**Kick-off: drum motor for belt conveyors, with a sectioned exhibit**

Quarry and recycling customers want a conveyor drive that takes no room beside the belt. We will build a drum motor: a drive pulley with its motor and gearing inside. Volume is 600 a year. Sales also needs one cut open for training rooms and fairs, taken from the same run. Draw that sectioned unit. Ratings are those of the unit uncut.

**The conveyor**
- Belt 650 mm wide, with at least 30 mm of drum free on each side. The drum is 400 mm in diameter at its ends, under the lagging.
- Belt speed 0.25 to 0.35 m/s. Pull 5.5 kN, continuous, and it must start with the belt loaded.
- Both belt strands together load the drum with up to 40 kN.
- The conveyor has two mounting faces, 828 mm apart between centres and 54 mm below the drum's axis. Each takes two M16 screws from below, 80 mm apart along the belt.
- Supply 400 V, three phases, 50 Hz. Site cables arrive in M32 x 1.5 and M16 x 1.5 glands.
- Dust and water jets: IP66. Shaft seals must be renewable without opening the drum.
- Site hoists lift 320 kg.

**The exhibit**
- People standing in front must see into the motor and the gears while staff turn the drum by hand.
- It must be impossible to run it from a supply, and it must hold no oil.
- It travels in a case of 1,200 x 500 x 500 mm inside.

**Making it**
We are a medium-sized drive builder with machining, welding, sheet metal, winding, painting and assembly. Our suppliers cover castings in iron, steel and light metal, forgings, stampings, mouldings, extrusions, gear finishing, heat treatment and standard parts.

---

## What the belt asks of the drum

With 8 mm of lagging and a 2 mm crown the belt runs at a radius of 210 mm. A speed of 0.3 m/s is then about 14 rpm, and 5.5 kN of pull is 1,155 N m. The belt's 40 kN puts 20 kN on each end. The mounting faces fix the supports at 414 mm from the middle. The shell is 730 long, which leaves 40 mm on each side of the belt.

## Eight poles and three meshes

An eight-pole motor turns at about 700 rpm under load, so the gearing must reduce by about 50. I use 14 to 75 teeth, 31 to 55, and 18 to 92 in an internally toothed rim on the drum. That is 48.6 to 1, 14.4 rpm and 0.32 m/s.

A four-pole motor would be smaller but needs about 100 to 1. If the second mesh makes up the difference and keeps its 55-tooth wheel, its pinion drops to 15 teeth. The root is then 32 mm, thinner than the 35 mm seat beside it that carries the first wheel.

Two meshes of 7 to 1 also lose. At module 2 a 98-tooth first wheel would reach 217 mm from the drum's axis, and the shell's bore is 192 in radius. Module 1.5 would fit, but raises the tooth force from 2.2 to 3.0 kN on smaller teeth.

The motor gives 2.2 kW, or 30 N m at 700 rpm. With 9% lost on the way, 30 x 48.6 x 0.91 / 0.21 m gives 6.3 kN at the belt. For strength I use a rotor torque of 32 N m, which is 1,420 N m at the drum and 10.3 kN on the rim's teeth. Over the 43 mm where rim and pinion overlap, the pinion's root sees about 10,300 / (43 x 3 x 0.31) = 260 MPa. Case-hardened 16MnCr5 stands about 430, but uneven contact across the teeth is still to be worked out. So is the pressure on the rim's flanks: its 42CrMo4 isn't hardened yet and may need nitriding.

## A fixed beam in place of a through shaft

The simplest support is one fixed 60 mm shaft from end to end. It would have to pass through the input pinion, whose pitch diameter is 29 mm. So the inner parts form the beam themselves: stub shaft, gear housing, motor flange, motor housing, and a rear shield cast in one with the hollow shaft for the leads.

The stub shaft is stressed most where it enters the gear housing, and is 54.4 mm thick there. The belt bends it there with 20 kN x 80.5 mm = 1.6 kN m, and the tooth force can add 0.4 kN m. That makes about 125 MPa. If this shaft also takes the whole reaction torque, it adds 45 MPa of shear, still under 150 MPa combined. C45 yields above 300.

Both shafts have flats 45 mm apart, held in forked brackets of 42CrMo4 under keeper plates. The gear housing is ductile iron: two bearing walls joined by a half-round back. Its open side lets the wheels in, since they are larger than any of its bores, and also shows them.

## Getting the wheels past the drum's end

The drive must enter the shell from the gear end. The second wheel reaches 184 mm from the axis and the first 170, but the welded end ring has a bore radius of 165. Boring the ring out past 184 would leave less than 8 mm of metal, with no room for M10 threads. Instead the ring has a 52-degree gap for one wheel and a round relief for the other. This takes two of twelve screws. The ten left hold by friction about 10 x 30 kN x 0.13 x 0.176 m = 6,900 N m, against the drum's 1,420.

The gap lets oil reach the screw holes, so these screws have bonded seals. The motor end keeps a whole ring, twelve screws and an O-ring on its spigot.

## Bearings and seals at the ends

Each end housing turns on a sealed 6312. The gear end locates the drum; the motor end can slide 1.5 mm each way. If belt and tooth force add up fully, the gear end's bearing carries at most 31 kN. Its life is then (85.2/31)³ = 21 million turns, or 24,000 hours.

Two lip seals per end run on a hardened sleeve, which an O-ring seals and a circlip holds. Sleeve and seals come off outward.

## A motor that starts a loaded belt

The stator is 240 x 156 x 175 mm with 48 slots, and the air gap is 0.5. Starting at 5.5 kN takes 26 N m at the rotor. The cage is cast in A380, whose higher resistance raises the starting torque; I estimate 37 N m. Pure aluminium would give about half, too little. Lips inside the sealed shell lift oil over the motor, and the oil carries heat to the shell.

## Cutting it open

The shell's window runs from x = -245 to 269, over 98 degrees. Behind it a quarter of the stator and its housing is removed. The cut goes through the coils and leaves 37 of 48 slots, so no supply can turn the rotor. Both cable entries are plugged for good. The open roller bearing and the teeth are greased, and the other gear, rotor and drum bearings are sealed. The terminal cover stands on four 52 mm posts to show the board. Bare, the window would let fingers into the meshes, so a clear cover of 3 mm polycarbonate laps 17 mm over the shell all round, under fourteen M5 screws.

## Making 600 a year

Housings, shield, box and brackets are sand-cast: patterns pay at this number and allow ribs and cored insides. They need draft, fillets, and stock on machined faces. Shell and shafts are turned. External gears are hobbed, then go out for case-hardening and flank grinding. The rim's teeth are broached. Sheets are stamped, and the cage is die-cast through the rotor core, because its skewed bars must fill the slots. Slot film and gasket are cut on steel-rule dies. The exhibit's window cover is clear sheet, formed hot over a shell and trimmed.

Bearings, seals, circlips, keys, screws, lagging, terminal board, gland and thermal switch are bought.

## Order of assembly

The stub shaft is pressed into the gear housing. Each warm wheel goes in from the side and its shaft is pushed through it. The rotor, with its bearings and flange, screws into mesh. The stator in its housing slides over the rotor, and the shield closes the motor. The shell stands on its motor end and the drive is lowered in, motor first. The gear end housing with its rim follows, then seals, terminal box and brackets. The window's cover goes on last.

## Check against the brief

- **Room beside the belt:** motor and gears take none. The uncut unit's terminal box stands 127 mm outside its bracket; Sales must ask customers whether that fits.
- **Drum and belt width:** met, 400 mm at the ends and 40 mm free on each side.
- **Speed:** met, 0.32 m/s within 0.25 to 0.35.
- **Pull:** 6.3 kN by calculation against 5.5. Continuous duty depends on oil cooling and is to be tested.
- **Loaded start:** to be tested; 37 N m is an estimate against 26 needed.
- **40 kN on the drum:** missed. The stub shaft has 2.0 against yield, though fatigue at its undercut is to be worked out; the rear shield is the weak spot. I estimate a local peak of 280 to 320 MPa at the roots of its end ribs, against a yield of 370. A bracket that takes the whole reaction torque alone may see up to 580 MPa at breakdown torque, by estimate, against a yield of 650. Both are to be tested. At 50 kN, a quarter more than the brief asks, the shield's peak could pass its yield, so the program's belt load is 40 kN, and that is the limit until tests show more. A casting under lasting load wants 1.5 against yield, so the shield's end ribs need thicker, rounder roots that bring its peak under 370 / 1.5 = 247 MPa. The lead hole cuts into one of these roots and must move clear of it; the end housing may have to give room too.
- **Mounting faces, supply and cable threads:** met: 828 mm apart, 54 mm below the axis, M16 at 80 mm; 400 V; M32 and M16 x 1.5.
- **IP66:** to be tested on an uncut unit; the exhibit is open.
- **Seals renewed from outside:** met, with bracket and, at one end, terminal box removed.
- **Mass:** 274 kg dry for the exhibit, against 320. The uncut unit with its oil is heavier and is to be weighed. Closing the cuts adds about 33 kg by estimate, leaving 13 for oil and a stronger shield. If these need more, castings must be lightened.
- **Case:** met, 1,055 x 418 x 420 mm within 1,200 x 500 x 500.
- **View:** met for the motor, the first wheel, the top of the second wheel and the second mesh. Missed for the first mesh, which is hidden behind its own wheel, and for the third, which lies 23 mm beyond the window's edge under whole shell. A longer window would bare little but the rim's outside. Question to Sales: is the second mesh enough, or should loose gears beside the exhibit show the other two?
- **No running, no oil:** met: coils cut through, oil drained.
- **Turning by hand:** to be tested. The cuts and the lagging left off beside them put the drum out of balance by an estimated 27 N m with the window's cover on. Seal drag may not hold that, so it may creep until the window is on top. If so, it needs balance weights or a catch. The meshes could catch the fingers of staff and visitors, so the window's cover stays on whenever the drum is turned; it may add reflections.

## To be done next

The model that follows doesn't have these changes yet.

1. Rework the rear shield: this holds up release of the uncut unit.
2. Get Sales' answer on the hidden meshes: this holds up release of the exhibit.
3. Work out the third mesh, the stub shaft's fatigue and the uncut mass with oil, and get customers' answer on the terminal box's room, also before the uncut unit's release.

design.py (build123d, millimetres) builds the pieces and their assembly, and ends with product, the parts list, where each made piece names the folder of its shop programs. Its other words: bodies: what moves as one, the first standing still; joins: how the copies of a body hold; joints: a tree, each at 0 in the pose drawn; after: joints that move first; flexible: thin and springy; couples: gears, screws, belts and cables; order: each copy with the way it comes from, and how far; show: about six seconds of the product at work; stands: false if it is held, hung or bolted down; mounted: what a wall, door or bench holds; along: threaded on before the wire is fixed; in_place: wound, tied or threaded where it sits; carries: the load of its use; yearly: how many are made in a year; spec: the ratings, loads, sizes and flows of such a product; lead: screwed in along its way; drives: what moves each axis; tools: tool points with their payload; harnesses: wires and cables with their ends, holds and runs, cut to length. Part 1 of 4:

FILE: design.py
"""Conveyor drum motor, 400 x 730, three stages, 2.2 kW, 0.3 m/s, sectioned for display.

It is the production unit, drained and cut: a window and a notch in the shell, a quarter out of the motor,
a clear cover over the window, the terminal cover raised on posts. The cut goes through the coils, so the exhibit is dead: it takes no
supply and no belt, its cable entries are plugged for good, and it is turned by hand, on greased gears and
bearings. Ratings, loads and the yearly number are those of the same pieces uncut, where shell and cover
shut in all that is live or driven, and oil cools the motor.
A name that ends in _X is a station along the drum's axis, from the middle of the shell toward the
terminal box. Angles about that axis count from the top toward the viewer. Round pieces are built
about their own z, with their x at angle 0.
"""

from math import acos, asin, atan, atan2, copysign, cos, degrees, hypot, pi, radians, sin, sqrt, tan

from build123d import *


# ---------------------------------------------------------------- ratings
VOLTS, HERTZ, WATTS, PHASE_AMPS, ROTOR_RPM = 400, 50, 2200, 3.7, 700  # eight poles, in delta
ROTOR_TORQUE, DRUM_TORQUE, BELT_PULL, BELT_TENSION = 32, 1420, 6300, 40000  # N m, N m, N, N

# ---------------------------------------------------------------- fits and standards
PRESS, SLIP, EDGE, NOSE = 0.05, 0.05, 1, 0.4  # interference and play on a diameter; lead-in chamfer; radius in a turned corner
SEAT, ROLLER_SEAT, HUB_PRESS, PIN_PRESS = 0.01, 0.02, 0.02, 0.025  # interference of a ball (k6) and a roller bearing (m6) on a turning shaft, of a wheel on its seat (H6/p6) and of a pin in its reamed hole
INPUT_PRESS = 0.035  # the input pinion's ground shank in its ground socket: H6/s5, 0.022 to 0.044
MAIN_PRESS, CUP_PRESS, MAIN_SLIDE = 0.03, 0.02, 0.02  # a main bearing (N7) and the needle cup (N6) in their housings; a main bearing on its fixed shaft (g6)
DRAFT, CAST_STOCK, CAST_FILLET, CAST_ROUND = tan(radians(1)), 3, 3, 4
UNDERCUT = (0.8, 0.3, 2.5, 15)  # DIN 509 E at ground shoulders: radius, depth, width, ramp
CORE_UNDERCUT = (0.4, 0.5, 3, 15)  # under the sharp edge of the rotor's sheets
CENTRE_D = 6.7  # 60 degree centre holes
PULLER_THREAD, PULLER_CENTRE_D = (12, 28), 18  # DIN 332 D M12, by which each gear shaft is drawn, and the drive hangs from its stub shaft
PITCH = {5: 0.8, 6: 1, 8: 1.25, 10: 1.5, 12: 1.75, 16: 2}  # ISO 261 coarse
FINE_PITCH = 1.5  # plugs and gland
CLEAR = {5: 5.5, 6: 6.6, 8: 9, 10: 11}  # ISO 273 medium
COUNTERBORE = {6: 11, 8: 14, 10: 18}  # for ISO 4762 heads
HEXAGON = {5: 8, 6: 10, 8: 13}
WASHER = {5: (5.3, 10, 1), 6: (6.4, 12, 1.6)}  # ISO 7089: bore, outside, thickness
LOCK_WASHER = (6.4, 11, 0.7)  # DIN 6798 A for M6, pressed flat, without its teeth
SPRING_WASHER = (5.1, 9.2, 1.2)  # DIN 127 B for M5, pressed flat, without its split
BONDED_SEAL = (10.7, 12.6, 16, 1.5, 0.2)  # for M10: bore of the lip and of the steel ring, outside, thickness, what the free lip stands out
# ISO 15 bearings: bore, outside, width. The 2RS ones are sealed and greased for life, and need no oil.
ROTOR_BEARING = (40, 80, 18)  # 6208-2RS
MAIN_BEARING = (60, 130, 31)  # 6312-2RS
PINION_BEARING = (40, 90, 23)  # 6308-2RS
WHEEL_BEARING = (30, 62, 16)  # 6206-2RS
OUTPUT_BEARING = (50, 90, 23)  # 22210; it lies in the oil, or in a drained unit is packed with grease, as is the bore behind it
NEEDLE_BEARING = (30, 37, 20)  # HK3020-2RS
BEARING_CORNER, BEARING_SEAL = 1, (0.3, 1.5)  # radius; how far a seal lies under the face, and its thickness
# DIN 471 and DIN 472 by seat: thickness, groove diameter, groove width, lug, back, plier hole, gap
SHAFT_CLIP = {40: (1.75, 37.5, 1.85, 6, 4.4, 2.5, 5.6), 50: (2, 47, 2.15, 6.9, 5.1, 2.5, 6.3), 60: (2, 57, 2.15, 7.4, 5.8, 2.5, 6.3)}
BORE_CLIP = {80: (2.5, 83.5, 2.65, 8.5, 7, 3, 10), 90: (3, 93.5, 3.15, 8.6, 7.6, 3.5, 11)}
SNAP_RING = {37: (1.5, 38.2, 1.6, 2.3, 8), 130: (2.5, 132.3, 2.7, 4, 16)}  # type SB by bore: thickness, groove diameter, groove width, back, gap
# DIN 6885 A by shaft: width, height, length, depth in the shaft, depth in the hub
KEY = {35: (10, 8, 40, 5, 3.3), 40: (12, 8, 63, 5, 3.3), 55: (16, 10, 63, 6, 4.3)}
KEY_CORNER = 0.3  # radius at the floor of seat and keyway

# ---------------------------------------------------------------- drum
SHELL_D, SHELL_BORE, SHELL_L, CROWN, CROWN_L = 400, 384, 730, 2, 240
WINDOW_X, WINDOW_FROM, WINDOW_ARC, NOTCH_X = (-245, 269), -2, 98, 332
PANE_X, PANE_FROM, PANE_ARC, PANE_T, PANE_SEAT, PANE_SPOT_D = (-263, 287), -7, 108, 3, 2.6, 10  # the window's clear cover; its screws' heads lie in shallow spot faces
PANE_SCREWS = [(x, angle) for x in (-254, -130, 10, 144, 278) for angle in ((-4.5, 30, 64, 98.5) if x in (-254, 278) else (-4.5, 98.5))]  # M5
LAGGING_T, LAGGING_FROM, LAGGING_ARC = 8, 102, 250
AXIS_HEIGHT = SHELL_D / 2 + CROWN + LAGGING_T
DIAMONDS_ALONG, DIAMONDS_ROUND, GROOVE_W, GROOVE_DEPTH, GROOVE_DRAFT = 16, 38, 2, 2.5, 15
LIP_X, LIP_L, LIP_W, LIP_T, LIP_LEAN = 64, 232, 45, 2, 33
LIP_END, LIP_BEND, LIP_CUT_BACK = 35, 15, 15.5
LIP_ANGLES = [-12.5 - 90 * k for k in range(3)]  # the fourth went with the window
SEAT_X = 330  # where each end housing bears on its ring
RING_BORE, RING_W, RING_THREAD_L = 330, 27, 17
END_SCREWS, END_CIRCLE, END_FROM, END_SCREW_SEAT = 12, 352, 15, 11  # M10
JACK_ANGLES, JACK_PLUG_L = (90, 270), 20  # M10 threads that jack an end housing off its ring or take eye bolts; set screws in thread sealant shut them
END_RIM_W, END_FLAT_D, END_SPIGOT_L = 22, 320, 14
END_RIM_PLAY, END_PILOT_PLAY = 0.3, 0.14  # in the shell; in the end ring and the geared rim, H8/f7
END_HUB_D, END_HUB_H, END_CONE_H = 120, 50, 33
END_DISH_D, END_WEB, END_BOSS_D, END_BOSS_L, END_RIBS, END_RIB_T = 272, 14, 156, 22, 6, 10
RIM_O_RING, RIM_O_RING_Z = (375, 5.7, 7.2), 11.5  # bore, cord, groove width
SPIGOT_O_RING = (324, 4, 5.4)  # at the motor end; at the gear end each screw has a bonded seal
MAIN_BEARING_X, MAIN_FLOAT, MAIN_SHOULDER_D = 318, 1.5, 116  # the motor end's inner ring slides each way with tolerances and heat
SEAL, SEAL_X, SEAL_STOP_D = (70, 90, 10), 358, 82  # DIN 3760
SLEEVE_X, SLEEVE_L = MAIN_BEARING_X + MAIN_BEARING[2], 30  # the seals' sleeve slides on ahead of the circlip, and comes off with the end housing
SLEEVE_O_RING, SLEEVE_O_RING_X = (55, 3, 4), 369  # it seals the sleeve and keeps it from turning
OIL_PORT_D, OIL_PORT_R, OIL_BOSS_D, OIL_BOSS_Z, OIL_RING = 20, 115, 34, 30, (20.2, 24, 1.5)  # DIN 908 M20 x 1.5
OIL_PLUG_L, OIL_PLUG_NECK, PLUG_MAGNET = 14, 2.25, (10, 8)  # the drain plug's magnet gathers the gears' wear

# ---------------------------------------------------------------- gears
PRESSURE_ANGLE, HELIX, TIP_CHAMFER, THINNING = 20, 13, 1, 0.12  # each tooth is thinned by half the backlash
LEAD_CROWN, OUTPUT_CROWN = 0.008, 0.025  # ground off the ends of each flank, more on the output pinion, which the belt's pull skews; the flanks are drawn straight
ROOT_ROUND, DEEP_ROOT_ROUND, RIM_ROOT_ROUND = 0.42, 0.5, 0.38  # modules: what a hob of ISO 53 profile A generates, the same far under the base circle, and what the rim is given
MODULE_1, INPUT_TEETH, FIRST_WHEEL_TEETH = 2, 14, 75
INPUT_SHIFT = 0.4  # modules of profile shift, outward on the input pinion and inward on its wheel
MODULE_2, COUNTER_TEETH, SECOND_WHEEL_TEETH = 2.5, 31, 55
MODULE_3, OUTPUT_TEETH, RIM_TEETH, RIM_ADDENDUM = 3, 18, 92, 0.8
RATIO = FIRST_WHEEL_TEETH / INPUT_TEETH * SECOND_WHEEL_TEETH / COUNTER_TEETH * RIM_TEETH / OUTPUT_TEETH
COUNTER_R = MODULE_1 * (INPUT_TEETH + FIRST_WHEEL_TEETH) / 2 / cos(radians(HELIX))
SECOND_CENTRES = MODULE_2 * (COUNTER_TEETH + SECOND_WHEEL_TEETH) / 2 / cos(radians(HELIX))
OUTPUT_R = MODULE_3 * (RIM_TEETH - OUTPUT_TEETH) / 2
COUNTER_ANGLE = 61
OUTPUT_ANGLE = COUNTER_ANGLE + degrees(acos((COUNTER_R**2 + OUTPUT_R**2 - SECOND_CENTRES**2) / (2 * COUNTER_R * OUTPUT_R)))
FIRST_MESH_X, INPUT_W, FIRST_WHEEL_W = -127.5, 29, 25
SECOND_MESH_X, COUNTER_W, SECOND_WHEEL_W = -174, 46, 36
OUTPUT_PINION_X, OUTPUT_W = -264, 47  # its face toward the gear housing
HOB_NECK_D, HOB_NECK_L, HOB_NECK_RAMP = 44, 10, 6  # the hob runs out here, under the spacer
FIRST_SEAT_D, FIRST_HUB_D, FIRST_NOSE_D, FIRST_NOSE_L = 35, 56, 44, 1.5  # the hub's nose bears on the inner ring alone
PINION_BEARING_X, SHIM = -222, (70, 90, 0.5)  # the shim goes in last, under the circlip, and is picked to leave the countershaft 0.1 of end play
SECOND_HUB_D, SECOND_HUB_L = 58, 70
SECOND_SEAT_D, COUNTER_COLLAR_D, SPACER_D = 40, 50, 58
INPUT_SHANK_D, INPUT_SHANK_L, INPUT_NECK_D = 20, 40, 24
INPUT_FLAT_R, INPUT_FLAT_L, INPUT_SCREW_X, INPUT_SCREW_L = 9, 7, -99, 10  # an M6 set screw stands between the flat's two shoulders
SOCKET_L, SOCKET_DRILL, SOCKET_RELIEF = INPUT_SHANK_L + 4, INPUT_SHANK_D - 2, (21, 5)  # in the rotor shaft; diameter and width of the wheel's run-out
SOCKET_VENT_D, SOCKET_VENT_X = 3, -67  # lets the air out ahead of the shank
RIM_D, RIM_W = 326, 48
RIM_PILOT_D, RIM_PILOT_L, RIM_RECESS, RIM_CORNER = 288, 3, 4, 0.8
RIM_SCREWS, RIM_CIRCLE, RIM_HEAD_DEPTH, RIM_DOWEL = 8, 304, 8.5, (10, 30)  # M8
RIM_THREAD_L, RIM_DOWEL_DEPTH = 18, 17  # in the end housing
RIM_X, RIM_DOWEL_FROM = -SEAT_X + END_SPIGOT_L, 180 / RIM_SCREWS
# The drive goes straight into the shell, motor first, through the gear end's ring: this has a gap for the second wheel and a relief for the first.
# The gear end's pieces are turned end for end, so their angles run backward.
RING_GAP_ANGLE, RING_GAP_ARC, RING_RELIEF_D = -round(OUTPUT_ANGLE), 52, 173
GEAR_END_ANGLES = [RING_GAP_ANGLE + 360 * k / END_SCREWS for k in range(END_SCREWS) if k not in (0, 2)]  # gap and relief take one screw each
GEAR_JACK_ANGLES = (RING_GAP_ANGLE + 45, RING_GAP_ANGLE + 225)

# ---------------------------------------------------------------- gear housing
GEAR_FACE_X, CAGE_X, OUTER_WALL_X, OUTPUT_BOSS_X, GEAR_HUB_X = -84, (-200, -106), -231, -260, -298
CAGE_D, CAGE_WALL, CAGE_BACK, CAGE_EDGE = 236, 14, 13, 9  # the back ends a little in front of the axis
COUNTER_BOSS_D, OUTPUT_WALL_D, OUTPUT_BOSS_D, WHEEL_BOSS_D, NEEDLE_BOSS_D, GEAR_HUB_D = 116, 130, 120, 90, 58, 88
THICK_AT, THICK_R, THIN_R = (85, 95), 120, 160  # the outer wall thins away from its two bearings
GEAR_RIB_ANGLES, GEAR_RIB_T, GEAR_RIB_R, GEAR_RIB_X, GEAR_WEB_W, GEAR_WEB_X = (215, 270, 325), 13, (36, 116), -288, 36, -252
OUTPUT_BEARING_X, OUTPUT_SHOULDER_D, WHEEL_SHOULDER_D = -252, 80, 54
NEEDLE_PAD_D, NEEDLE_PAD_X, NEEDLE_PLAY = 49, -110, 0.2  # the needle cup lies between a snap ring in this pad and the motor flange
NEEDLE_X, OUTPUT_END_X = GEAR_FACE_X - NEEDLE_PLAY - NEEDLE_BEARING[2], GEAR_FACE_X - 1
GEAR_PILOT_D, GEAR_PILOT_L = 100, 13
GEAR_SCREWS, GEAR_CIRCLE, GEAR_FROM, GEAR_SCREW_SEAT = 5, 192, 21, 8  # M10
GEAR_DOWEL, GEAR_DOWEL_ANGLES = (8, 24), (201, 345)
GEAR_DRAINS, GEAR_DRAIN_D = 3, 8.5  # oil holes in the outer wall, in line with the rear screws

# ---------------------------------------------------------------- motor
CUT_ARC = 90  # the open quarter, from the top to the front
FLANGE_D, FLANGE_T, MOTOR_SPIGOT_D, FLANGE_SPIGOT_L, FLANGE_OIL_HOLE = 300, 13, 249, 5, (8, 95, 47)
FLANGE_BOSS_D, FLANGE_BOSS_L = 96, 5
MOTOR_X = (GEAR_FACE_X + FLANGE_T, 268)
MOTOR_WAIST_D, MOTOR_WAIST_X, MOTOR_STEP_D, MOTOR_STEP_X, MOTOR_COLLAR_X = 264, (14, 185), 280, (-23, 230), (-41, 240)
MOTOR_RELIEF_D, STATOR_SEAT_END_X = 257, 198
MOTOR_SCREWS, MOTOR_CIRCLE, MOTOR_THREAD_L = 6, 276, 23  # M8
MOTOR_SCREW_ANGLES = range(CUT_ARC, 360, 360 // MOTOR_SCREWS)  # the cut takes the last and halves the thread of the first, which carries nothing
OIL_HOLE_D, OIL_HOLE_X, OIL_HOLE_ANGLES = 25, (-8, 216), (161, 251, 341)
CORE_X, CORE_L, STATOR_D, STATOR_BORE, AIR_GAP = -3, 175, 240, 156, 0.5
STATOR_STOP_D, STATOR_RELIEF_W = 237, 3  # the shoulder that the core is pushed against
STATOR_SLOTS, TOOTH_W, SLOT_MOUTH, SLOT_SHOULDER_R, SLOT_END_R = 48, 5.4, 2.8, 79.5, 99
SLOT_PITCH = 360 / STATOR_SLOTS
STATOR_ARC = 360 - CUT_ARC + SLOT_PITCH  # the stator is cut through two teeth; at the top it stands one slot out of the housing
ALL_SLOT_ANGLES = [CUT_ARC + SLOT_PITCH * (k + 0.5) for k in range(STATOR_SLOTS)]
SLOT_ANGLES = ALL_SLOT_ANGLES[:round(STATOR_ARC / SLOT_PITCH)]  # those that the cut leaves
LAMINATION_T, CONDUCTORS, STRANDS, WIRE_D = 0.5, 52, 2, 0.8  # conductors in a slot
LINER_T, LINER_CUFF, CAP_LAP, CAP_BEND = 0.3, 3, 4, 0.5  # a cap of the same film closes each slot and laps inside its liner
HEAD_GAP, HEAD_FLARE, HEAD_L, HEAD_NECK_R, HEAD_R, HEAD_ROUND = 4, 24, 46, (79.5, 103), (83, 111), 13
HEAD_X = CORE_X + CORE_L + HEAD_L  # the end of the rear winding head
LACING_T, LACING_ARC, LACING_ANGLES = 0.5, 2.5, [angle + SLOT_PITCH / 2 for angle in SLOT_ANGLES[1::2]]  # over every second tooth
SWITCH_D, SWITCH_H, SWITCH_SINK, SWITCH_LINK_D, SWITCH_R = 9, 6, 3, 1.6, sum(HEAD_R) / 2
SWITCH_ANGLES = [217.5 + 2 * SLOT_PITCH * k for k in range(3)]  # one on a coil of each phase
ROTOR_D, ROTOR_BARS, SKEW, BAR_SLIT, ROTOR_TURN = STATOR_BORE - 2 * AIR_GAP, 34, 10, 1.2, 7.5
BAR_TOP, BAR_FOOT = (73.3, 2.9), (55, 1.6)  # centre and radius of the bar's two ends
CAGE_RING_D, CAGE_RING_BORE, CAGE_RING_W = 153, 100, 7  # a ring 9 wide would cast porous
FINS, FIN_R, FIN_W, FIN_T, FIN_L, FIN_FILLET, PEG_R, PEG_D, PEG_L = 12, 63, 22, 4, 26, 0.8, 65, 5.5, 17
ROTOR_SEAT_D, ROTOR_COLLAR_D, ROTOR_SHOULDER_D, BACKSTOP_SEAT_D, ROTOR_X = 52, 56, 50, 35, (-108, 264)
FRONT_BEARING_X, REAR_BEARING_X, REAR_FLOAT, ROTOR_STOP_D = MOTOR_X[0] - ROTOR_BEARING[2], 219, 0.5, 70  # the front bearing locates the rotor, the rear one floats
WAVE_WASHER = (71, 79.5, 0.8, 3)  # bore, outside, sheet, working height
SHIELD_X, SHIELD_T, SHIELD_HUB_D, SHIELD_HUB_L = 265, 10, 96, 11
SHIELD_SKIN, SHIELD_LAND_D, SPOT_FACE_D = 2, 252, 12  # its cast back stands over the bolts' turned land and the screws' spot faces
SHIELD_RIB_T, SHIELD_RIB_R, SHIELD_RIB_X = 13, (46, 121), 309  # the ribs carry the belt's bending moment from the shaft to the motor housing
SHIELD_RIB_ANGLES = range(120, 360, 36)  # evenly round what the quarter leaves
CARRIER_X, CARRIER_D, CARRIER_FLANGE_D, CARRIER_FLANGE_T = 210, 105, 138, 13
CARRIER_SCREWS, CARRIER_CIRCLE, CARRIER_FROM = 5, 122, 102  # M6
CARRIER_ANGLES = range(CARRIER_FROM, 360, 360 // CARRIER_SCREWS)  # the last goes with the quarter
LEAD_OUT_ANGLE, LEAD_TIE_ANGLE, SLEEVE_ANGLE = 277.5, 307.5, 333  # where the leads leave the rear head, are laced to it, and turn toward the shield
BOND_R, BOND_ANGLE, BOND_BOSS_D, BOND_X, BOND_THREAD_L = 100, 318, 16, 294, 14  # M6 of the motor's earth lead, which lies over the next rib
LEAD_ANGLE, LEAD_NOTCH_D, LEAD_NOTCH_R, LEAD_NOTCH_L = 356, 40, 66, 22  # in the bearing carrier
LEAD_WINDOW_W, LEAD_WINDOW_R = 22, (58, 106)  # in the shield; radii of its two centres

# ---------------------------------------------------------------- fixed shafts and brackets
SHAFT_D, COLLAR_D, FLATS, FLATS_X = MAIN_BEARING[0], 76, 45, (389, 439)
MAIN_SEAT_D = SHAFT_D - MAIN_SLIDE
STUB_SEAT_D, STUB_TIP_X, STUB_KEY_X, STUB_KEY_ANGLE = 55, -197, -260, 270
PILOT_X, COLLAR_X, TAIL_POCKET_D = SHIELD_X - 5, SHIELD_X + SHIELD_T + SHIELD_HUB_L, BACKSTOP_SEAT_D + 3
LEAD_BORE, LEAD_HOLE_D, LEAD_HOLE_X, LEAD_SLOPE = 23.5, 18, 298, 60
LEAD_BUSH_FROM, LEAD_BUSH_L = 30, 20  # along the slanted hole; it keeps the leads off the hole's edge and the turning end housing
BRACKET_X, BRACKET_T, BRACKET_W, BRACKET_SOLE_W, BRACKET_DROP = sum(FLATS_X) / 2, 48, 88, 116, 54
BRACKET_FLARE = (20, -26)  # over the axis; between these heights the prongs thicken toward their roots
KEEPER_T, KEEPER_EDGE, KEEPER_SPAN, KEEPER_THREAD_L = 8, 1, 68, 15  # M6
REGISTER_W, REGISTER_H = 58, 3  # the keeper steps down over a ridge on each prong, and ties the two against the shaft's torque
FORK_RELIEF, FORK_PLAY = 8.5, 0.15
FORK_LEAD, RIDGE_LEAD = 1.5, 0.6  # chamfers that lead shaft and keeper in
MOUNT_SPAN, MOUNT_DEPTH = 80, 20  # M16 from below

# ---------------------------------------------------------------- terminal box
BOX_X, BOX_L, BOX_D, BOX_NECK_D, BOX_NECK_L, BOX_CONE_L, BOX_BLEND = 442, 111, 162, 98, 21, 39, 12
BOX_WALL, BOX_SEAT_D, BOX_SEAT_L, BOX_O_RING, BOX_O_RING_Z = 7.5, 55, 28, (50, 3, 4), 22
SET_SCREW_Z, SET_SCREW_L, SET_SCREW_ANGLES, SET_SEAT_W, SET_FLAT = 10, 20, (180, 270), 10, 1  # M8
BOX_FLAT, BOX_FLAT_WALL, BOX_RIM_W, ENTRY_Z = 73, 10, 5, 81
POWER_ENTRY, SIGNAL_ENTRY = (32, 37, -11), (16, 19, 21)  # EN 60423, pitch 1.5: thread, plug head, height over the axis
PLUG_SEAL_T, PLUG_SEATED, PLUG_HEAD_T, PLUG_L = 2, 1.6, 3, 9  # its seal free and squeezed
PLATE_Z, PLATE_W, PLATE_ARC, PLATE_T, PLATE_PIN_ANGLE = 65.5, 36, 62, 0.5, 28.5
PLATE_HOLE_D, PLATE_PIN_HOLE = 2.3, (2, 6)  # in the plate; diameter and depth in the box
POSTS, POST_CIRCLE, POST_D, POST_L = 4, 134, 11, 52  # for display; without them, on M6 x 20 screws, the cover shuts the box
COVER_D, COVER_T, COVER_DISH, COVER_SCREW_SEAT, GASKET, GASKET_SINK = 160, 11, 5, 6, (114, 155, 2), 1.6
GASKET_HOLE_D = POST_D + 0.5  # the posts pass through and bear on the cover
BOARD_Z, BOARD, BOARD_EAR_T, BOARD_SPAN, BOSS_D = 76, (106, 40, 12), 6, 94, 16
STUD_PITCH, STUD_ROWS, STUD_COLLAR, STUD_L, STUD_ROOT, LINK_T = 20, 22, 3, 16, 8, 1  # M5
EARTH_R, EARTH_ANGLE, EARTH_SPREAD, EARTH_Z, EARTH_BOSS_R, EARTH_BOSS_W = 62, 270, 7.5, 85, 66, 32  # two M6
EARTH_ANGLES = (EARTH_ANGLE + EARTH_SPREAD, EARTH_ANGLE - EARTH_SPREAD)  # of the motor's lead and of the supply's
GLAND_D, GLAND_THREAD_L, GLAND_TAP_L, GLAND_H, GLAND_HEXAGON, BUNDLE_D = 25, 8, 12, 27, 29, 11  # M25 x 1.5
GLAND_X, BOARD_X, COVER_X = BOX_X + BOX_SEAT_L, BOX_X + BOARD_Z, BOX_X + BOX_L + POST_L - GASKET_SINK
BOX_EARTH, SUPPLY_EARTH = ((BOX_X + EARTH_Z, angle, EARTH_R) for angle in EARTH_ANGLES)
MOTOR_EARTH = (BOND_X, BOND_ANGLE, BOND_R)
EARTH_POINTS = BOX_EARTH, MOTOR_EARTH, SUPPLY_EARTH
STUD_PLACES = [(STUD_PITCH * (1.5 - k), side * STUD_ROWS / 2) for k in range(4) for side in (1, -1)]

UP, DOWN = (Align.CENTER, Align.CENTER, Align.MIN), (Align.CENTER, Align.CENTER, Align.MAX)
CUT = Mode.SUBTRACT
OVER = Rot(180, 0, 0)  # turns a piece end for end
OUTWARD = Rot(0, 90, 0)  # lays a piece's z along the radius


# ================================================================ features
def polar(r, angle):
    return r * cos(radians(angle)), r * sin(radians(angle))


COUNTER_AT, OUTPUT_AT = polar(COUNTER_R, COUNTER_ANGLE), polar(OUTPUT_R, OUTPUT_ANGLE)


def around(r, angles, z=0, facing=Location()):
    """Places on a circle about z."""
    return [Rot(0, 0, angle) * Pos(r, 0, z) * facing for angle in angles]


def evenly(count, first=0):
    return [first + 360 * k / count for k in range(count)]


def outline(*corners, plane=Plane.XZ, zero=0):
    """A closed outline through (r, z) corners, with z counted from zero. A third number rounds the corner, or chamfers it if negative."""
    with BuildSketch(plane) as sketch:
        with BuildLine():
            Polyline(*[(c[0], c[1] - zero) for c in corners], close=True)
        make_face()
        for r, z, size in (c for c in corners if len(c) == 3):
            corner = sketch.vertices().sort_by_distance((r, z - zero, 0))[0]
            fillet(corner, size) if size > 0 else chamfer(corner, -size)
    return sketch.sketch


def groove(d, floor_d, z0, z1):
    """The corners of a square groove, for an outline that runs from z0 to z1."""
    return (d / 2, z0), (floor_d / 2, z0), (floor_d / 2, z1), (d / 2, z1)


def shaft_clip_groove(d, z):
    """DIN 471 groove that starts at z."""
    _, floor_d, width, *_ = SHAFT_CLIP[round(d)]
    return groove(d, floor_d, z, z + width)


def bore_clip_groove(d, z, kind=BORE_CLIP):
    """The groove of a DIN 472 circlip, or of a snap ring, that ends at z."""
    _, floor_d, width, *_ = kind[round(d)]
    return groove(d, floor_d, z - width, z)


def undercut(d, z, side, size=UNDERCUT):
    """The corners, in rising z, of the relief between a shoulder at z and the ground seat on that side of it."""
    radius, depth, width, ramp = size
    return [(d / 2 - depth, z, radius), (d / 2 - depth, z + side * (width - depth / tan(radians(ramp)))), (d / 2, z + side * width)][::side]


def mouth(r, z):
    """The first corners of a bore that is cut from a face at z in rising z, with its lead-in."""
    return (0, z - EDGE), (r + EDGE, z - EDGE), (r + EDGE, z), (r, z + EDGE)


def centre_hole(z, side, d=CENTRE_D):
    """The corners, in the order of the outline, of the centre hole in a shaft that lies on that side of z."""
    return [(0, z + side * d / 2 / tan(radians(30))), (d / 2, z)][::side]


def wrapped(*circles, z=0):
    """The outline that a string takes round (centre, radius) circles, listed anticlockwise."""
    touches = []
    for (a, ra), (b, rb) in zip(circles, circles[1:] + circles[:1]):
        run = Vector(b) - Vector(a)
        out = Vector(polar(1, degrees(atan2(run.Y, run.X) - acos((ra - rb) / run.length))))
        touches.append((Vector(a) + out * ra, Vector(b) + out * rb))
    with BuildSketch(Plane.XY.offset(z)) as sketch:
        with BuildLine():
            for (start, end), (following, _) in zip(touches, touches[1:] + touches[:1]):
                Line(start, end)
                TangentArc(end, following, tangent=end - start)
        make_face()
    return sketch.sketch


def sector(z0, z1, first=0, arc=CUT_ARC):
    """What a section cut takes away."""
    with BuildPart() as wedge:
        revolve(outline((0, z0), (SHELL_D, z0), (SHELL_D, z1), (0, z1)).rotate(Axis.Z, first), Axis.Z, arc)
    return wedge.part


def inside_corners(part):
    """The edges of a casting that want a fillet."""
    normals, solid = {}, part.solid()
    for face in part.faces():
        for edge in face.edges():
            normals.setdefault(edge, []).append(face.normal_at(edge @ 0.5))
    return [edge for edge, (a, *b) in normals.items() if b and a.get_angle(b[0]) > 20 and solid.is_inside(edge @ 0.5 + (a - b[0]) * 0.2)]


def drilled(d, depth):
    """A blind hole from z = 0 downward, with the drill's point."""
    with BuildPart() as hole:
        revolve(outline((0, 0), (d / 2, 0), (d / 2, -depth), (0, -depth - 0.3 * d)), Axis.Z)
    return hole.part


def tapped(d, depth):
    """A blind thread from z = 0 downward, drilled three pitches deeper."""
    core = drilled(round(d - PITCH[d] + 0.01, 1), depth + 3 * PITCH[d])
    with BuildPart() as hole:
        add(core)
        Cylinder(d / 2, depth, align=DOWN)
    return hole.part


def key_place(d, z):
    """Where a parallel key lies on a shaft of diameter d, at angle 0."""
    return Pos(d / 2 - KEY[d][3], 0, z) * OUTWARD


def key_seat(d, z):
    with BuildPart() as seat:
        with BuildSketch(key_place(d, z)):
            SlotOverall(KEY[d][2], KEY[d][0])
        extrude(amount=KEY[d][1])
        fillet(seat.faces().sort_by(Axis.X)[0].edges(), KEY_CORNER)
    return seat.part


def keyway(d, z0, z1):
    with BuildPart() as way:
        with BuildSketch(Plane.XY.offset(z0)):
            Rectangle(d / 2 + KEY[d][4], KEY[d][0], align=(Align.MIN, Align.CENTER))
        extrude(amount=z1 - z0)
        fillet(way.edges().filter_by(Axis.Z).group_by(Axis.X)[-1], KEY_CORNER)
    return way.part


def pitch_radius(module, teeth, helix=0):
    return module * teeth / 2 / cos(radians(helix))


def tooth_tips(module, teeth, middle, width, helix=0, shift=0):
    """The two chamfered corners of a gear's blank."""
    return [(pitch_radius(module, teeth, helix) + (1 + shift) * module, middle + side * width / 2, -TIP_CHAMFER) for side in (-1, 1)]


def gap_outline(module, teeth, helix=0, shift=0, inner=False):
    """The gap between two involute teeth, centred on x, rounded at their roots and open past their tips."""
    pitch_r, pressure, out = pitch_radius(module, teeth, helix), atan(tan(radians(PRESSURE_ANGLE)) / cos(radians(helix))), -1 if inner else 1
    base_r, root_r, mouth_r = pitch_r * cos(pressure), pitch_r - out * (1.25 - shift) * module, pitch_r + out * (1.15 + shift) * module
    lean, rounding = acos(base_r / max(base_r, root_r)), module * (RIM_ROOT_ROUND if inner else DEEP_ROOT_ROUND if base_r - root_r > module / 2 else ROOT_ROUND)
    toe_r = root_r + out * rounding * (1 - sin(lean))
    foot_r = max(base_r, toe_r)

    def half(r):
        roll = acos(base_r / r)
        return degrees((pi / 2 - 2 * shift * tan(radians(PRESSURE_ANGLE))) / teeth + THINNING / 2 / pitch_r + out * (tan(roll) - roll - tan(pressure) + pressure))

    radii = [foot_r + (mouth_r - foot_r) * (k / 5) ** 1.5 for k in range(6)]
    floor = half(foot_r) - degrees(rounding * cos(lean) / root_r)
    with BuildSketch() as gap:
        with BuildLine():
            for side in (-1, 1):
                Spline(*[polar(r, side * half(r)) for r in radii])
                if toe_r < foot_r:
                    Line(polar(toe_r, side * half(foot_r)), polar(foot_r, side * half(foot_r)))
                TangentArc(polar(root_r, side * floor), polar(toe_r, side * half(foot_r)), tangent=polar(1, side * (floor + 90)))
            CenterArc((0, 0), mouth_r, -half(mouth_r), 2 * half(mouth_r))
            CenterArc((0, 0), root_r, -floor, 2 * floor)
        make_face()
    return gap.face()


def tooth_gaps(module, teeth, width, helix=0, shift=0):
    """What the hob takes from a blank about z = 0, where a tooth is centred on x. A positive helix is right-handed."""
    run = width + 2 * TIP_CHAMFER
    twist, face = degrees(run * tan(radians(helix)) / pitch_radius(module, teeth, helix)), gap_outline(module, teeth, helix, shift)
    gap = Solid.extrude_linear_with_rotation(face, (0, 0, 0), (0, 0, run), twist) if helix else Solid.extrude(face, (0, 0, run))
    return [place * gap for place in around(0, evenly(teeth, 180 / teeth - twist / 2), -run / 2)]


def ring_section(bore, outside, width, edge=0):
    return outline(*[(d / 2, z, -edge) if edge else (d / 2, z) for d, z in ((bore, 0), (outside, 0), (outside, width), (bore, width))])


def ring(*sizes):
    with BuildPart() as piece:
        revolve(ring_section(*sizes), Axis.Z)
    return piece.part


# ================================================================ drum
def crowned(over=0):
    """The shell's crowned outside from end to end, raised by over."""
    r = SHELL_D / 2 + over
    return [(r, -SHELL_L / 2), (r + CROWN, -CROWN_L / 2), (r + CROWN, CROWN_L / 2), (r, SHELL_L / 2)]


def shell_bore():
    """From end to end, with lead-ins for the O-rings."""
    bore, end = SHELL_BORE / 2, SHELL_L / 2
    return [(bore + 1.5, -end), (bore, 4 - end), (bore, end - 4), (bore + 1.5, end)]


def crown_radius(z):
    """Of the shell's outside."""
    return SHELL_D / 2 + CROWN * min(1, (SHELL_L - 2 * abs(z)) / (SHELL_L - CROWN_L))


PANE_SEATS = [place for x, angle in PANE_SCREWS for place in around(crown_radius(x) + PANE_SEAT, [angle], x, OUTWARD)]


def make_shell():
    window, notch = sector(*WINDOW_X, WINDOW_FROM, WINDOW_ARC), sector(NOTCH_X, SHELL_L / 2, WINDOW_FROM, WINDOW_ARC)
    with BuildPart() as shell:
        revolve(outline(*crowned(), *shell_bore()[::-1]), Axis.Z)
        add([window, notch], mode=CUT)
        with Locations(*PANE_SEATS):  # threads of the window's cover
            Cylinder(5 / 2, SHELL_D - SHELL_BORE, align=DOWN, mode=CUT)
    return shell.part


def make_window_cover():
    """It follows the shell's crown."""
    inside = [(crown_radius(z), z) for z in (PANE_X[0], -CROWN_L / 2, CROWN_L / 2, PANE_X[1])]
    with BuildPart() as cover:
        revolve(outline(*inside, *[(r + PANE_T, z) for r, z in inside[::-1]]).rotate(Axis.Z, PANE_FROM), Axis.Z, PANE_ARC)
        with Locations(*PANE_SEATS):
            Cylinder(CLEAR[5] / 2, 4 * PANE_T, mode=CUT)
            Cylinder(PANE_SPOT_D / 2, PANE_T, align=UP, mode=CUT)
    return cover.part


def make_lagging():
    """One pitch of the diamond tread, repeated round the shell."""
    step, length = LAGGING_ARC / DIAMONDS_ROUND, SHELL_L / DIAMONDS_ALONG
    floor = LAGGING_T - GROOVE_DEPTH
    width = radians(step) * (SHELL_D / 2 + floor)
    sunk = 1  # each diamond is rooted in the backing
    shrink = 1 - (GROOVE_W - 2 * sunk * tan(radians(GROOVE_DRAFT))) * hypot(length, width) / (length * width)
    corners = [(shrink * u * width / 2, shrink * v * length / 2) for u, v in ((1, 0), (0, 1), (-1, 0), (0, -1))]
    diamonds = []
    for k in range(2 * DIAMONDS_ALONG + 1):
        z = (length * k - SHELL_L) / 2
        r = SHELL_D / 2 + floor - sunk + CROWN * min(1, (SHELL_L - 2 * abs(z)) / (SHELL_L - CROWN_L))
        diamond = outline(*corners, plane=Plane.YZ.offset(r), zero=-z).face()
        diamonds += [diamond.rotate(Axis.Z, angle) for angle in ([step / 2] if k % 2 else [0, step])]
    with BuildPart() as pitch:
        extrude(diamonds, GROOVE_DEPTH + 2 * sunk, taper=GROOVE_DRAFT)
        revolve(outline(*crowned(), *crowned(LAGGING_T)[::-1]), Axis.Z, step, mode=Mode.INTERSECT)
        revolve(outline(*crowned(), *crowned(floor)[::-1]), Axis.Z, step)
    first, last = (pitch.faces().filter_by(Plane.XZ.rotated((0, 0, angle)))[0] for angle in (0, step))
    skin, places = Compound(pitch.faces() - [first, last]), around(0, [step * k for k in range(DIAMONDS_ROUND)])
    return Solid(Shell([first, *[face for place in places for face in (place * skin).faces()], places[-1] * last]))


def make_oil_lip():
    """A scoop: x runs from its welded root to its free edge, and its ends are bent up to the shell."""
    half, flat, rise = LIP_L / 2, LIP_L / 2 - LIP_END, LIP_END * tan(radians(LIP_BEND))
    with BuildPart() as lip:
        with BuildSketch(Plane.YZ):
            with BuildLine():
                FilletPolyline((LIP_T / 2 - rise, -half), (LIP_T / 2, -flat), (LIP_T / 2, flat), (LIP_T / 2 - rise, half), radius=1.5 * LIP_T)
            trace(line_width=LIP_T)
        extrude(amount=LIP_W, dir=(1, 0, 0))
        for side in (-1, 1):
            extrude(outline((0, side * flat), (2 * LIP_CUT_BACK, side * (half + LIP_END)), (0, side * (half + LIP_END))), LIP_W, both=True, mode=CUT)
    return lip.part


def end_ring_section():
    bore_r, rim_r = RING_BORE / 2, (SHELL_BORE - SLIP) / 2
    return outline((bore_r + 1.2, 0), (rim_r, 0), (rim_r, -RING_W, -EDGE), (bore_r, -RING_W, -EDGE), (bore_r, -3))


def make_end_ring():
    thread = tapped(10, RING_THREAD_L)
    with BuildPart() as piece:
        revolve(end_ring_section(), Axis.Z)
        with PolarLocations(END_CIRCLE / 2, END_SCREWS, END_FROM):
            add(thread, mode=CUT)
    return piece.part


def wheel_passage():
    """The gap and the relief by which the two wheels pass the gear end's ring."""
    with BuildSketch() as sketch:
        Polygon((0, 0), *[polar(SHELL_D, RING_GAP_ANGLE + side * RING_GAP_ARC / 2) for side in (-1, 1)], align=None)
        with Locations(polar(COUNTER_R, -COUNTER_ANGLE)):
            Circle(RING_RELIEF_D / 2)
    return sketch.sketch


def make_open_end_ring():
    thread = tapped(10, RING_THREAD_L)
    with BuildPart() as piece:
        revolve(end_ring_section(), Axis.Z)
        extrude(wheel_passage(), RING_W, dir=(0, 0, -1), mode=CUT)
        with Locations(*around(END_CIRCLE / 2, GEAR_END_ANGLES)):
            add(thread, mode=CUT)
    return piece.part


END_CONE = (END_HUB_D / 2 + 1, END_CONE_H, 6), (END_FLAT_D / 2, END_RIM_W)  # outside, as cast
END_DISH = (END_DISH_D / 2 - 1, END_RIM_W + 3 - END_WEB, 6), (END_BOSS_D / 2 + 1.5, END_CONE_H - 2 - END_WEB, 6)  # inside, as cast
END_HOLES = around(END_CIRCLE / 2, evenly(END_SCREWS, END_FROM), END_RIM_W)
JACK_THREADS = around(END_CIRCLE / 2, JACK_ANGLES, END_RIM_W)
GEAR_END_HOLES, GEAR_JACK_THREADS = (around(END_CIRCLE / 2, angles, END_RIM_W) for angles in (GEAR_END_ANGLES, GEAR_JACK_ANGLES))
END_THREADS = around(RIM_CIRCLE / 2, evenly(RIM_SCREWS, -END_FROM), -END_SPIGOT_L, OVER)
END_DOWELS = around(RIM_CIRCLE / 2, evenly(2, -END_FROM - RIM_DOWEL_FROM), -END_SPIGOT_L, OVER)
OIL_PORTS = around(OIL_PORT_R, evenly(2), OIL_BOSS_Z)  # filler and drain


def end_housing_section(geared):
    """From its seat on the end ring outward. The geared one has the rim's pilot, the other an O-ring in its spigot."""
    rim_d, spigot_d = SHELL_BORE - END_RIM_PLAY, RING_BORE - END_PILOT_PLAY
    bearing_z, seal_z = MAIN_BEARING_X - SEAT_X, SEAL_X - SEAT_X
    bore_r, shoulder_z = (MAIN_BEARING[1] - MAIN_PRESS) / 2, bearing_z + MAIN_BEARING[2]
    pilot_r, pilot_z = (RIM_PILOT_D - END_PILOT_PLAY) / 2, -END_SPIGOT_L - RIM_PILOT_L
    inner_face = [(pilot_r, -END_SPIGOT_L), (pilot_r, pilot_z, -0.5), (END_DISH_D / 2, pilot_z)] if geared else [(END_DISH_D / 2, -END_SPIGOT_L)]
    spigot_groove = [] if geared else groove(spigot_d, SPIGOT_O_RING[0], (SPIGOT_O_RING[2] - END_SPIGOT_L) / 2, (-SPIGOT_O_RING[2] - END_SPIGOT_L) / 2)
    return outline(
        (SEAL[1] / 2, END_HUB_H, -EDGE), (END_HUB_D / 2, END_HUB_H, -EDGE), *END_CONE,
        (rim_d / 2, END_RIM_W, -3), *groove(rim_d, RIM_O_RING[0], RIM_O_RING_Z + RIM_O_RING[2] / 2, RIM_O_RING_Z - RIM_O_RING[2] / 2), (rim_d / 2, 0, -EDGE),
        (spigot_d / 2, 0), *spigot_groove, (spigot_d / 2, -END_SPIGOT_L, -EDGE),
        *inner_face, *END_DISH, (END_BOSS_D / 2, -END_BOSS_L),
        (bore_r, -END_BOSS_L, -EDGE), *bore_clip_groove(2 * bore_r, bearing_z, SNAP_RING), (bore_r, shoulder_z),
        (MAIN_SHOULDER_D / 2, shoulder_z), (MAIN_SHOULDER_D / 2, seal_z - 5), (SEAL_STOP_D / 2, seal_z - 5), (SEAL_STOP_D / 2, seal_z), (SEAL[1] / 2, seal_z))


def ribbed(section, bosses=()):
    """An end housing of this section, with the ribs inside its dish and these bosses on its cone."""
    with BuildPart() as rib:
        with BuildSketch(Plane.XY.offset(-END_SPIGOT_L / 2)):
            Rectangle((END_DISH_D - END_BOSS_D) / 2 + END_RIB_T, END_RIB_T)
        extrude(amount=END_SPIGOT_L / 2 + END_RIM_W - 2, taper=-2)
        fillet(rib.edges().group_by(Axis.Z)[0].sort_by(SortBy.LENGTH)[-2:], CAST_ROUND)
    with BuildPart() as housing:
        revolve(section, Axis.Z)
        with PolarLocations((END_DISH_D + END_BOSS_D) / 4, END_RIBS, 180 / END_RIBS):
            add(rib.part)
        fillet(housing.edges(Select.NEW), CAST_FILLET)
        if bosses:
            add(bosses)
            fillet(housing.edges(Select.NEW), 2)
    return housing.part


def oil_bosses(stock=0):
    with BuildPart() as boss:
        revolve(outline((0, stock), (OIL_BOSS_D / 2 - stock, stock), ((OIL_BOSS_D + END_WEB) / 2, -END_WEB / 2), (0, -END_WEB / 2)), Axis.Z)
    return [place * boss.part for place in OIL_PORTS]


def make_gear_end_housing():
    casting, thread, dowel_hole = ribbed(end_housing_section(True)), tapped(8, RIM_THREAD_L), drilled(RIM_DOWEL[0] - PIN_PRESS, RIM_DOWEL_DEPTH)
    with BuildPart() as housing:
        add(casting)
        with Locations(*GEAR_END_HOLES):
            CounterBoreHole(CLEAR[10] / 2, COUNTERBORE[10] / 2, END_RIM_W - END_SCREW_SEAT, END_RIM_W)
        with Locations(*GEAR_JACK_THREADS):
            Hole(10 / 2)
        for hole, places in ((thread, END_THREADS), (dowel_hole, END_DOWELS)):
            with Locations(*places):
                add(hole, mode=CUT)
    return housing.part


def make_motor_end_housing():
    casting = ribbed(end_housing_section(False), oil_bosses())
    with BuildPart() as housing:
        add(casting)
        with Locations(*END_HOLES):
            CounterBoreHole(CLEAR[10] / 2, COUNTERBORE[10] / 2, END_RIM_W - END_SCREW_SEAT, END_RIM_W)
        with Locations(*JACK_THREADS):
            Hole(10 / 2)
        with Locations(*OIL_PORTS):
            Hole(OIL_PORT_D / 2)
    return housing.part


RIM_HOLES, RIM_DOWELS = around(RIM_CIRCLE / 2, evenly(RIM_SCREWS), RIM_W), around(RIM_CIRCLE / 2, evenly(2, RIM_DOWEL_FROM), RIM_W)


def rim_section():
    tip_r = pitch_radius(MODULE_3, RIM_TEETH) - RIM_ADDENDUM * MODULE_3
    return outline((RIM_PILOT_D / 2, 0, -0.5), (RIM_D / 2, 0, -EDGE), (RIM_D / 2, RIM_W, -EDGE), (tip_r, RIM_W, -TIP_CHAMFER),
                   (tip_r, RIM_RECESS, -TIP_CHAMFER), (RIM_PILOT_D / 2, RIM_RECESS, RIM_CORNER))


def make_geared_rim():
    gap = gap_outline(MODULE_3, RIM_TEETH, inner=True)
    with BuildPart() as rim:
        revolve(rim_section(), Axis.Z)
        with Locations(*RIM_HOLES):
            CounterBoreHole(CLEAR[8] / 2, COUNTERBORE[8] / 2, RIM_HEAD_DEPTH)
        with Locations(*RIM_DOWELS):
            Hole(RIM_DOWEL[0] / 2)
        extrude([place * gap for place in around(0, evenly(RIM_TEETH))], RIM_W, dir=(0, 0, 1), mode=CUT)
    return rim.part


# ================================================================ gearbox
GEAR_THREADS, GEAR_DOWELS = around(GEAR_CIRCLE / 2, evenly(GEAR_SCREWS, GEAR_FROM)), around(GEAR_CIRCLE / 2, GEAR_DOWEL_ANGLES)


def outer_wall(stock):
    """The gear housing beyond its cage: the wall of the two large bearings, with the stub shaft's hub and its ribs."""
    face, thick, thin, boss, web, crest, hub = (x - GEAR_FACE_X for x in (CAGE_X[0], OUTER_WALL_X, CAGE_X[0] - CAGE_WALL, OUTPUT_BOSS_X, GEAR_WEB_X, GEAR_RIB_X, GEAR_HUB_X))
    circles, root = (((0, 0), CAGE_D / 2), (COUNTER_AT, COUNTER_BOSS_D / 2), (OUTPUT_AT, OUTPUT_WALL_D / 2)), face - 4
    with BuildPart() as swell:
        revolve(outline((0, thick), (THICK_R, thick, 20), (THIN_R, thin, 20), (CAGE_D, thin), (CAGE_D, face + 1), (0, face + 1)).rotate(Axis.Z, THICK_AT[1]), Axis.Z)
    with BuildPart() as rib:
        with BuildSketch(Plane.XY.offset(face - 1).reverse()):
            Rectangle(CAGE_D, GEAR_RIB_T)
        extrude(amount=face - hub, taper=1)
        extrude(outline((0, face), (0, crest), (GEAR_RIB_R[0], crest), (GEAR_RIB_R[1], root), (GEAR_RIB_R[1], face)), GEAR_RIB_T, both=True, mode=Mode.INTERSECT)
        fillet(rib.edges().filter_by(lambda edge: 0.3 < abs((edge % 0).Z) < 0.9), CAST_ROUND)
    with BuildPart() as bridge:  # from the hub to the output boss
        with BuildSketch(Plane.XY.offset(web)):
            Rectangle(OUTPUT_R, GEAR_WEB_W, OUTPUT_ANGLE, align=(Align.MIN, Align.CENTER))
        extrude(amount=root - web, taper=-2)
        fillet(bridge.edges().group_by(Axis.Z)[0].sort_by(SortBy.LENGTH)[-2:], CAST_ROUND)
    with BuildPart() as wall:
        loft([wrapped(*[(centre, r - rise * DRAFT) for centre, r in circles], z=face - rise) for rise in (0, face - thick + 1)], ruled=True)
        with Locations(polar(*THICK_AT)):
            add(swell.part, mode=Mode.INTERSECT)
        for centre, d, top, seam in (((0, 0), GEAR_HUB_D, hub - stock, OUTPUT_ANGLE), (OUTPUT_AT, OUTPUT_BOSS_D, boss - stock, OUTPUT_ANGLE + 180)):
            with Locations((*centre, top)):
                Cone(d / 2, d / 2 + (root - top) * DRAFT, root - top, rotation=(0, 0, seam), align=UP)
        add([bridge.part, *[place * rib.part for place in around(0, GEAR_RIB_ANGLES)]])
        fillet(inside_corners(wall.part), CAST_FILLET)
    return wall.part


def gear_casting(stock=0):
    """z = 0 is the face on the motor flange; stock is on this, the hub and the output boss. The mould parts where the cage meets the outer wall."""
    outer, inner = (x - GEAR_FACE_X for x in CAGE_X)
    big, small, wall = CAGE_D / 2, CAGE_D / 2 + outer * DRAFT, outer_wall(stock)
    with BuildPart() as pad:
        pad_r, foot_r = NEEDLE_PAD_D / 2, NEEDLE_BOSS_D / 2 - EDGE
        revolve(outline((0, NEEDLE_PAD_X), (pad_r - 0.5, NEEDLE_PAD_X), (pad_r, CAGE_X[1], CAST_FILLET), (foot_r, CAGE_X[1]), (0, NEEDLE_X), zero=GEAR_FACE_X), Axis.Z)
    with BuildPart() as casting:
        revolve(outline((0, stock), (small - stock * DRAFT, stock), (big, outer), (0, outer)), Axis.Z)
        for centre, d in ((COUNTER_AT, WHEEL_BOSS_D), (OUTPUT_AT, NEEDLE_BOSS_D)):
            with Locations((*centre, stock)):
                Cone(d / 2 - outer * DRAFT, d / 2 - stock * DRAFT, stock - outer, rotation=(0, 0, 270), align=DOWN)
        fillet(inside_corners(casting.part), 2 * CAST_FILLET)
        revolve(outline((0, inner), (small - CAGE_BACK, inner, CAST_FILLET), (big - CAGE_BACK, outer, 2 * CAST_FILLET), (0, outer)), Axis.Z, mode=CUT)
        extrude(outline((CAGE_EDGE, inner, CAST_FILLET), (CAGE_EDGE, outer, CAST_FILLET), (CAGE_D, outer), (CAGE_D, inner), plane=Plane.YZ), CAGE_D, both=True, mode=CUT)
        add([wall, Pos(*OUTPUT_AT) * pad.part])
    return casting.part

def make_gear_housing():
    zero, (outer, inner), casting = GEAR_FACE_X, CAGE_X, gear_casting()
    with BuildPart() as counter_bore:
        big, small = PINION_BEARING[1] / 2, WHEEL_BEARING[1] / 2
        revolve(outline(*mouth(big, OUTER_WALL_X), *bore_clip_groove(2 * big, PINION_BEARING_X - SHIM[2]), (big, outer + 1), (small + EDGE, outer + 1), (small + EDGE, inner), (small, inner + EDGE),
                        (small, inner + WHEEL_BEARING[2]), (WHEEL_SHOULDER_D / 2, inner + WHEEL_BEARING[2]), (WHEEL_SHOULDER_D / 2, zero), (0, zero), zero=zero), Axis.Z)
    with BuildPart() as output_bore:
        big, small, shoulder = OUTPUT_BEARING[1] / 2, (NEEDLE_BEARING[1] - CUP_PRESS) / 2, OUTPUT_BEARING_X + OUTPUT_BEARING[2]
        revolve(outline(*mouth(big, OUTPUT_BOSS_X), *bore_clip_groove(2 * big, OUTPUT_BEARING_X), (big, shoulder),
                        (OUTPUT_SHOULDER_D / 2, shoulder), (OUTPUT_SHOULDER_D / 2, outer + 1), (small, outer + 1),
                        *bore_clip_groove(2 * small, NEEDLE_X, SNAP_RING), (small, zero - 0.5), (small + 0.5, zero), (0, zero), zero=zero), Axis.Z)
    stub_keyway, stub_r, pilot_r = keyway(STUB_SEAT_D, GEAR_HUB_X - zero, outer - zero).rotate(Axis.Z, STUB_KEY_ANGLE), STUB_SEAT_D / 2, GEAR_PILOT_D / 2
    with BuildPart() as housing:
        add(casting)
        revolve(outline(*mouth(stub_r, GEAR_HUB_X), (stub_r, outer + 1), (pilot_r, outer + 1), (pilot_r, zero - EDGE), (pilot_r + EDGE, zero), (0, zero), zero=zero), Axis.Z, mode=CUT)
        add([stub_keyway, Pos(*COUNTER_AT) * counter_bore.part, Pos(*OUTPUT_AT) * output_bore.part], mode=CUT)
        for d, places in ((10, GEAR_THREADS), (GEAR_DOWEL[0] - PIN_PRESS, GEAR_DOWELS)):
            with Locations(*places):
                Cylinder(d / 2, zero - inner + CAST_FILLET, align=DOWN, mode=CUT)
        with Locations(*GEAR_THREADS[-GEAR_DRAINS:]):
            Hole(GEAR_DRAIN_D / 2)
    return housing.part


INPUT_FIT_D = INPUT_SHANK_D + INPUT_PRESS


def input_pinion_section():
    nose, tail = FIRST_MESH_X - INPUT_W / 2, ROTOR_X[0] + INPUT_SHANK_L
    return outline(*centre_hole(nose, 1), *tooth_tips(MODULE_1, INPUT_TEETH, FIRST_MESH_X, INPUT_W, HELIX, INPUT_SHIFT), (INPUT_NECK_D / 2, nose + INPUT_W, 0.6), (INPUT_NECK_D / 2, ROTOR_X[0]),
                   *undercut(INPUT_FIT_D, ROTOR_X[0], 1), (INPUT_FIT_D / 2, tail, -EDGE), *centre_hole(tail, -1), zero=FIRST_MESH_X)


def make_input_pinion():
    with BuildPart() as pinion:
        revolve(input_pinion_section(), Axis.Z)
        with Locations((INPUT_FLAT_R, 0, INPUT_SCREW_X - FIRST_MESH_X)):
            Box(INPUT_SHANK_D, INPUT_SHANK_D, INPUT_FLAT_L, align=(Align.MIN, Align.CENTER, Align.CENTER), mode=CUT)
        add(tooth_gaps(MODULE_1, INPUT_TEETH, INPUT_W, -HELIX, INPUT_SHIFT), mode=CUT)
    return pinion.part


FIRST_HUB_X = (SECOND_MESH_X + COUNTER_W / 2, CAGE_X[1])
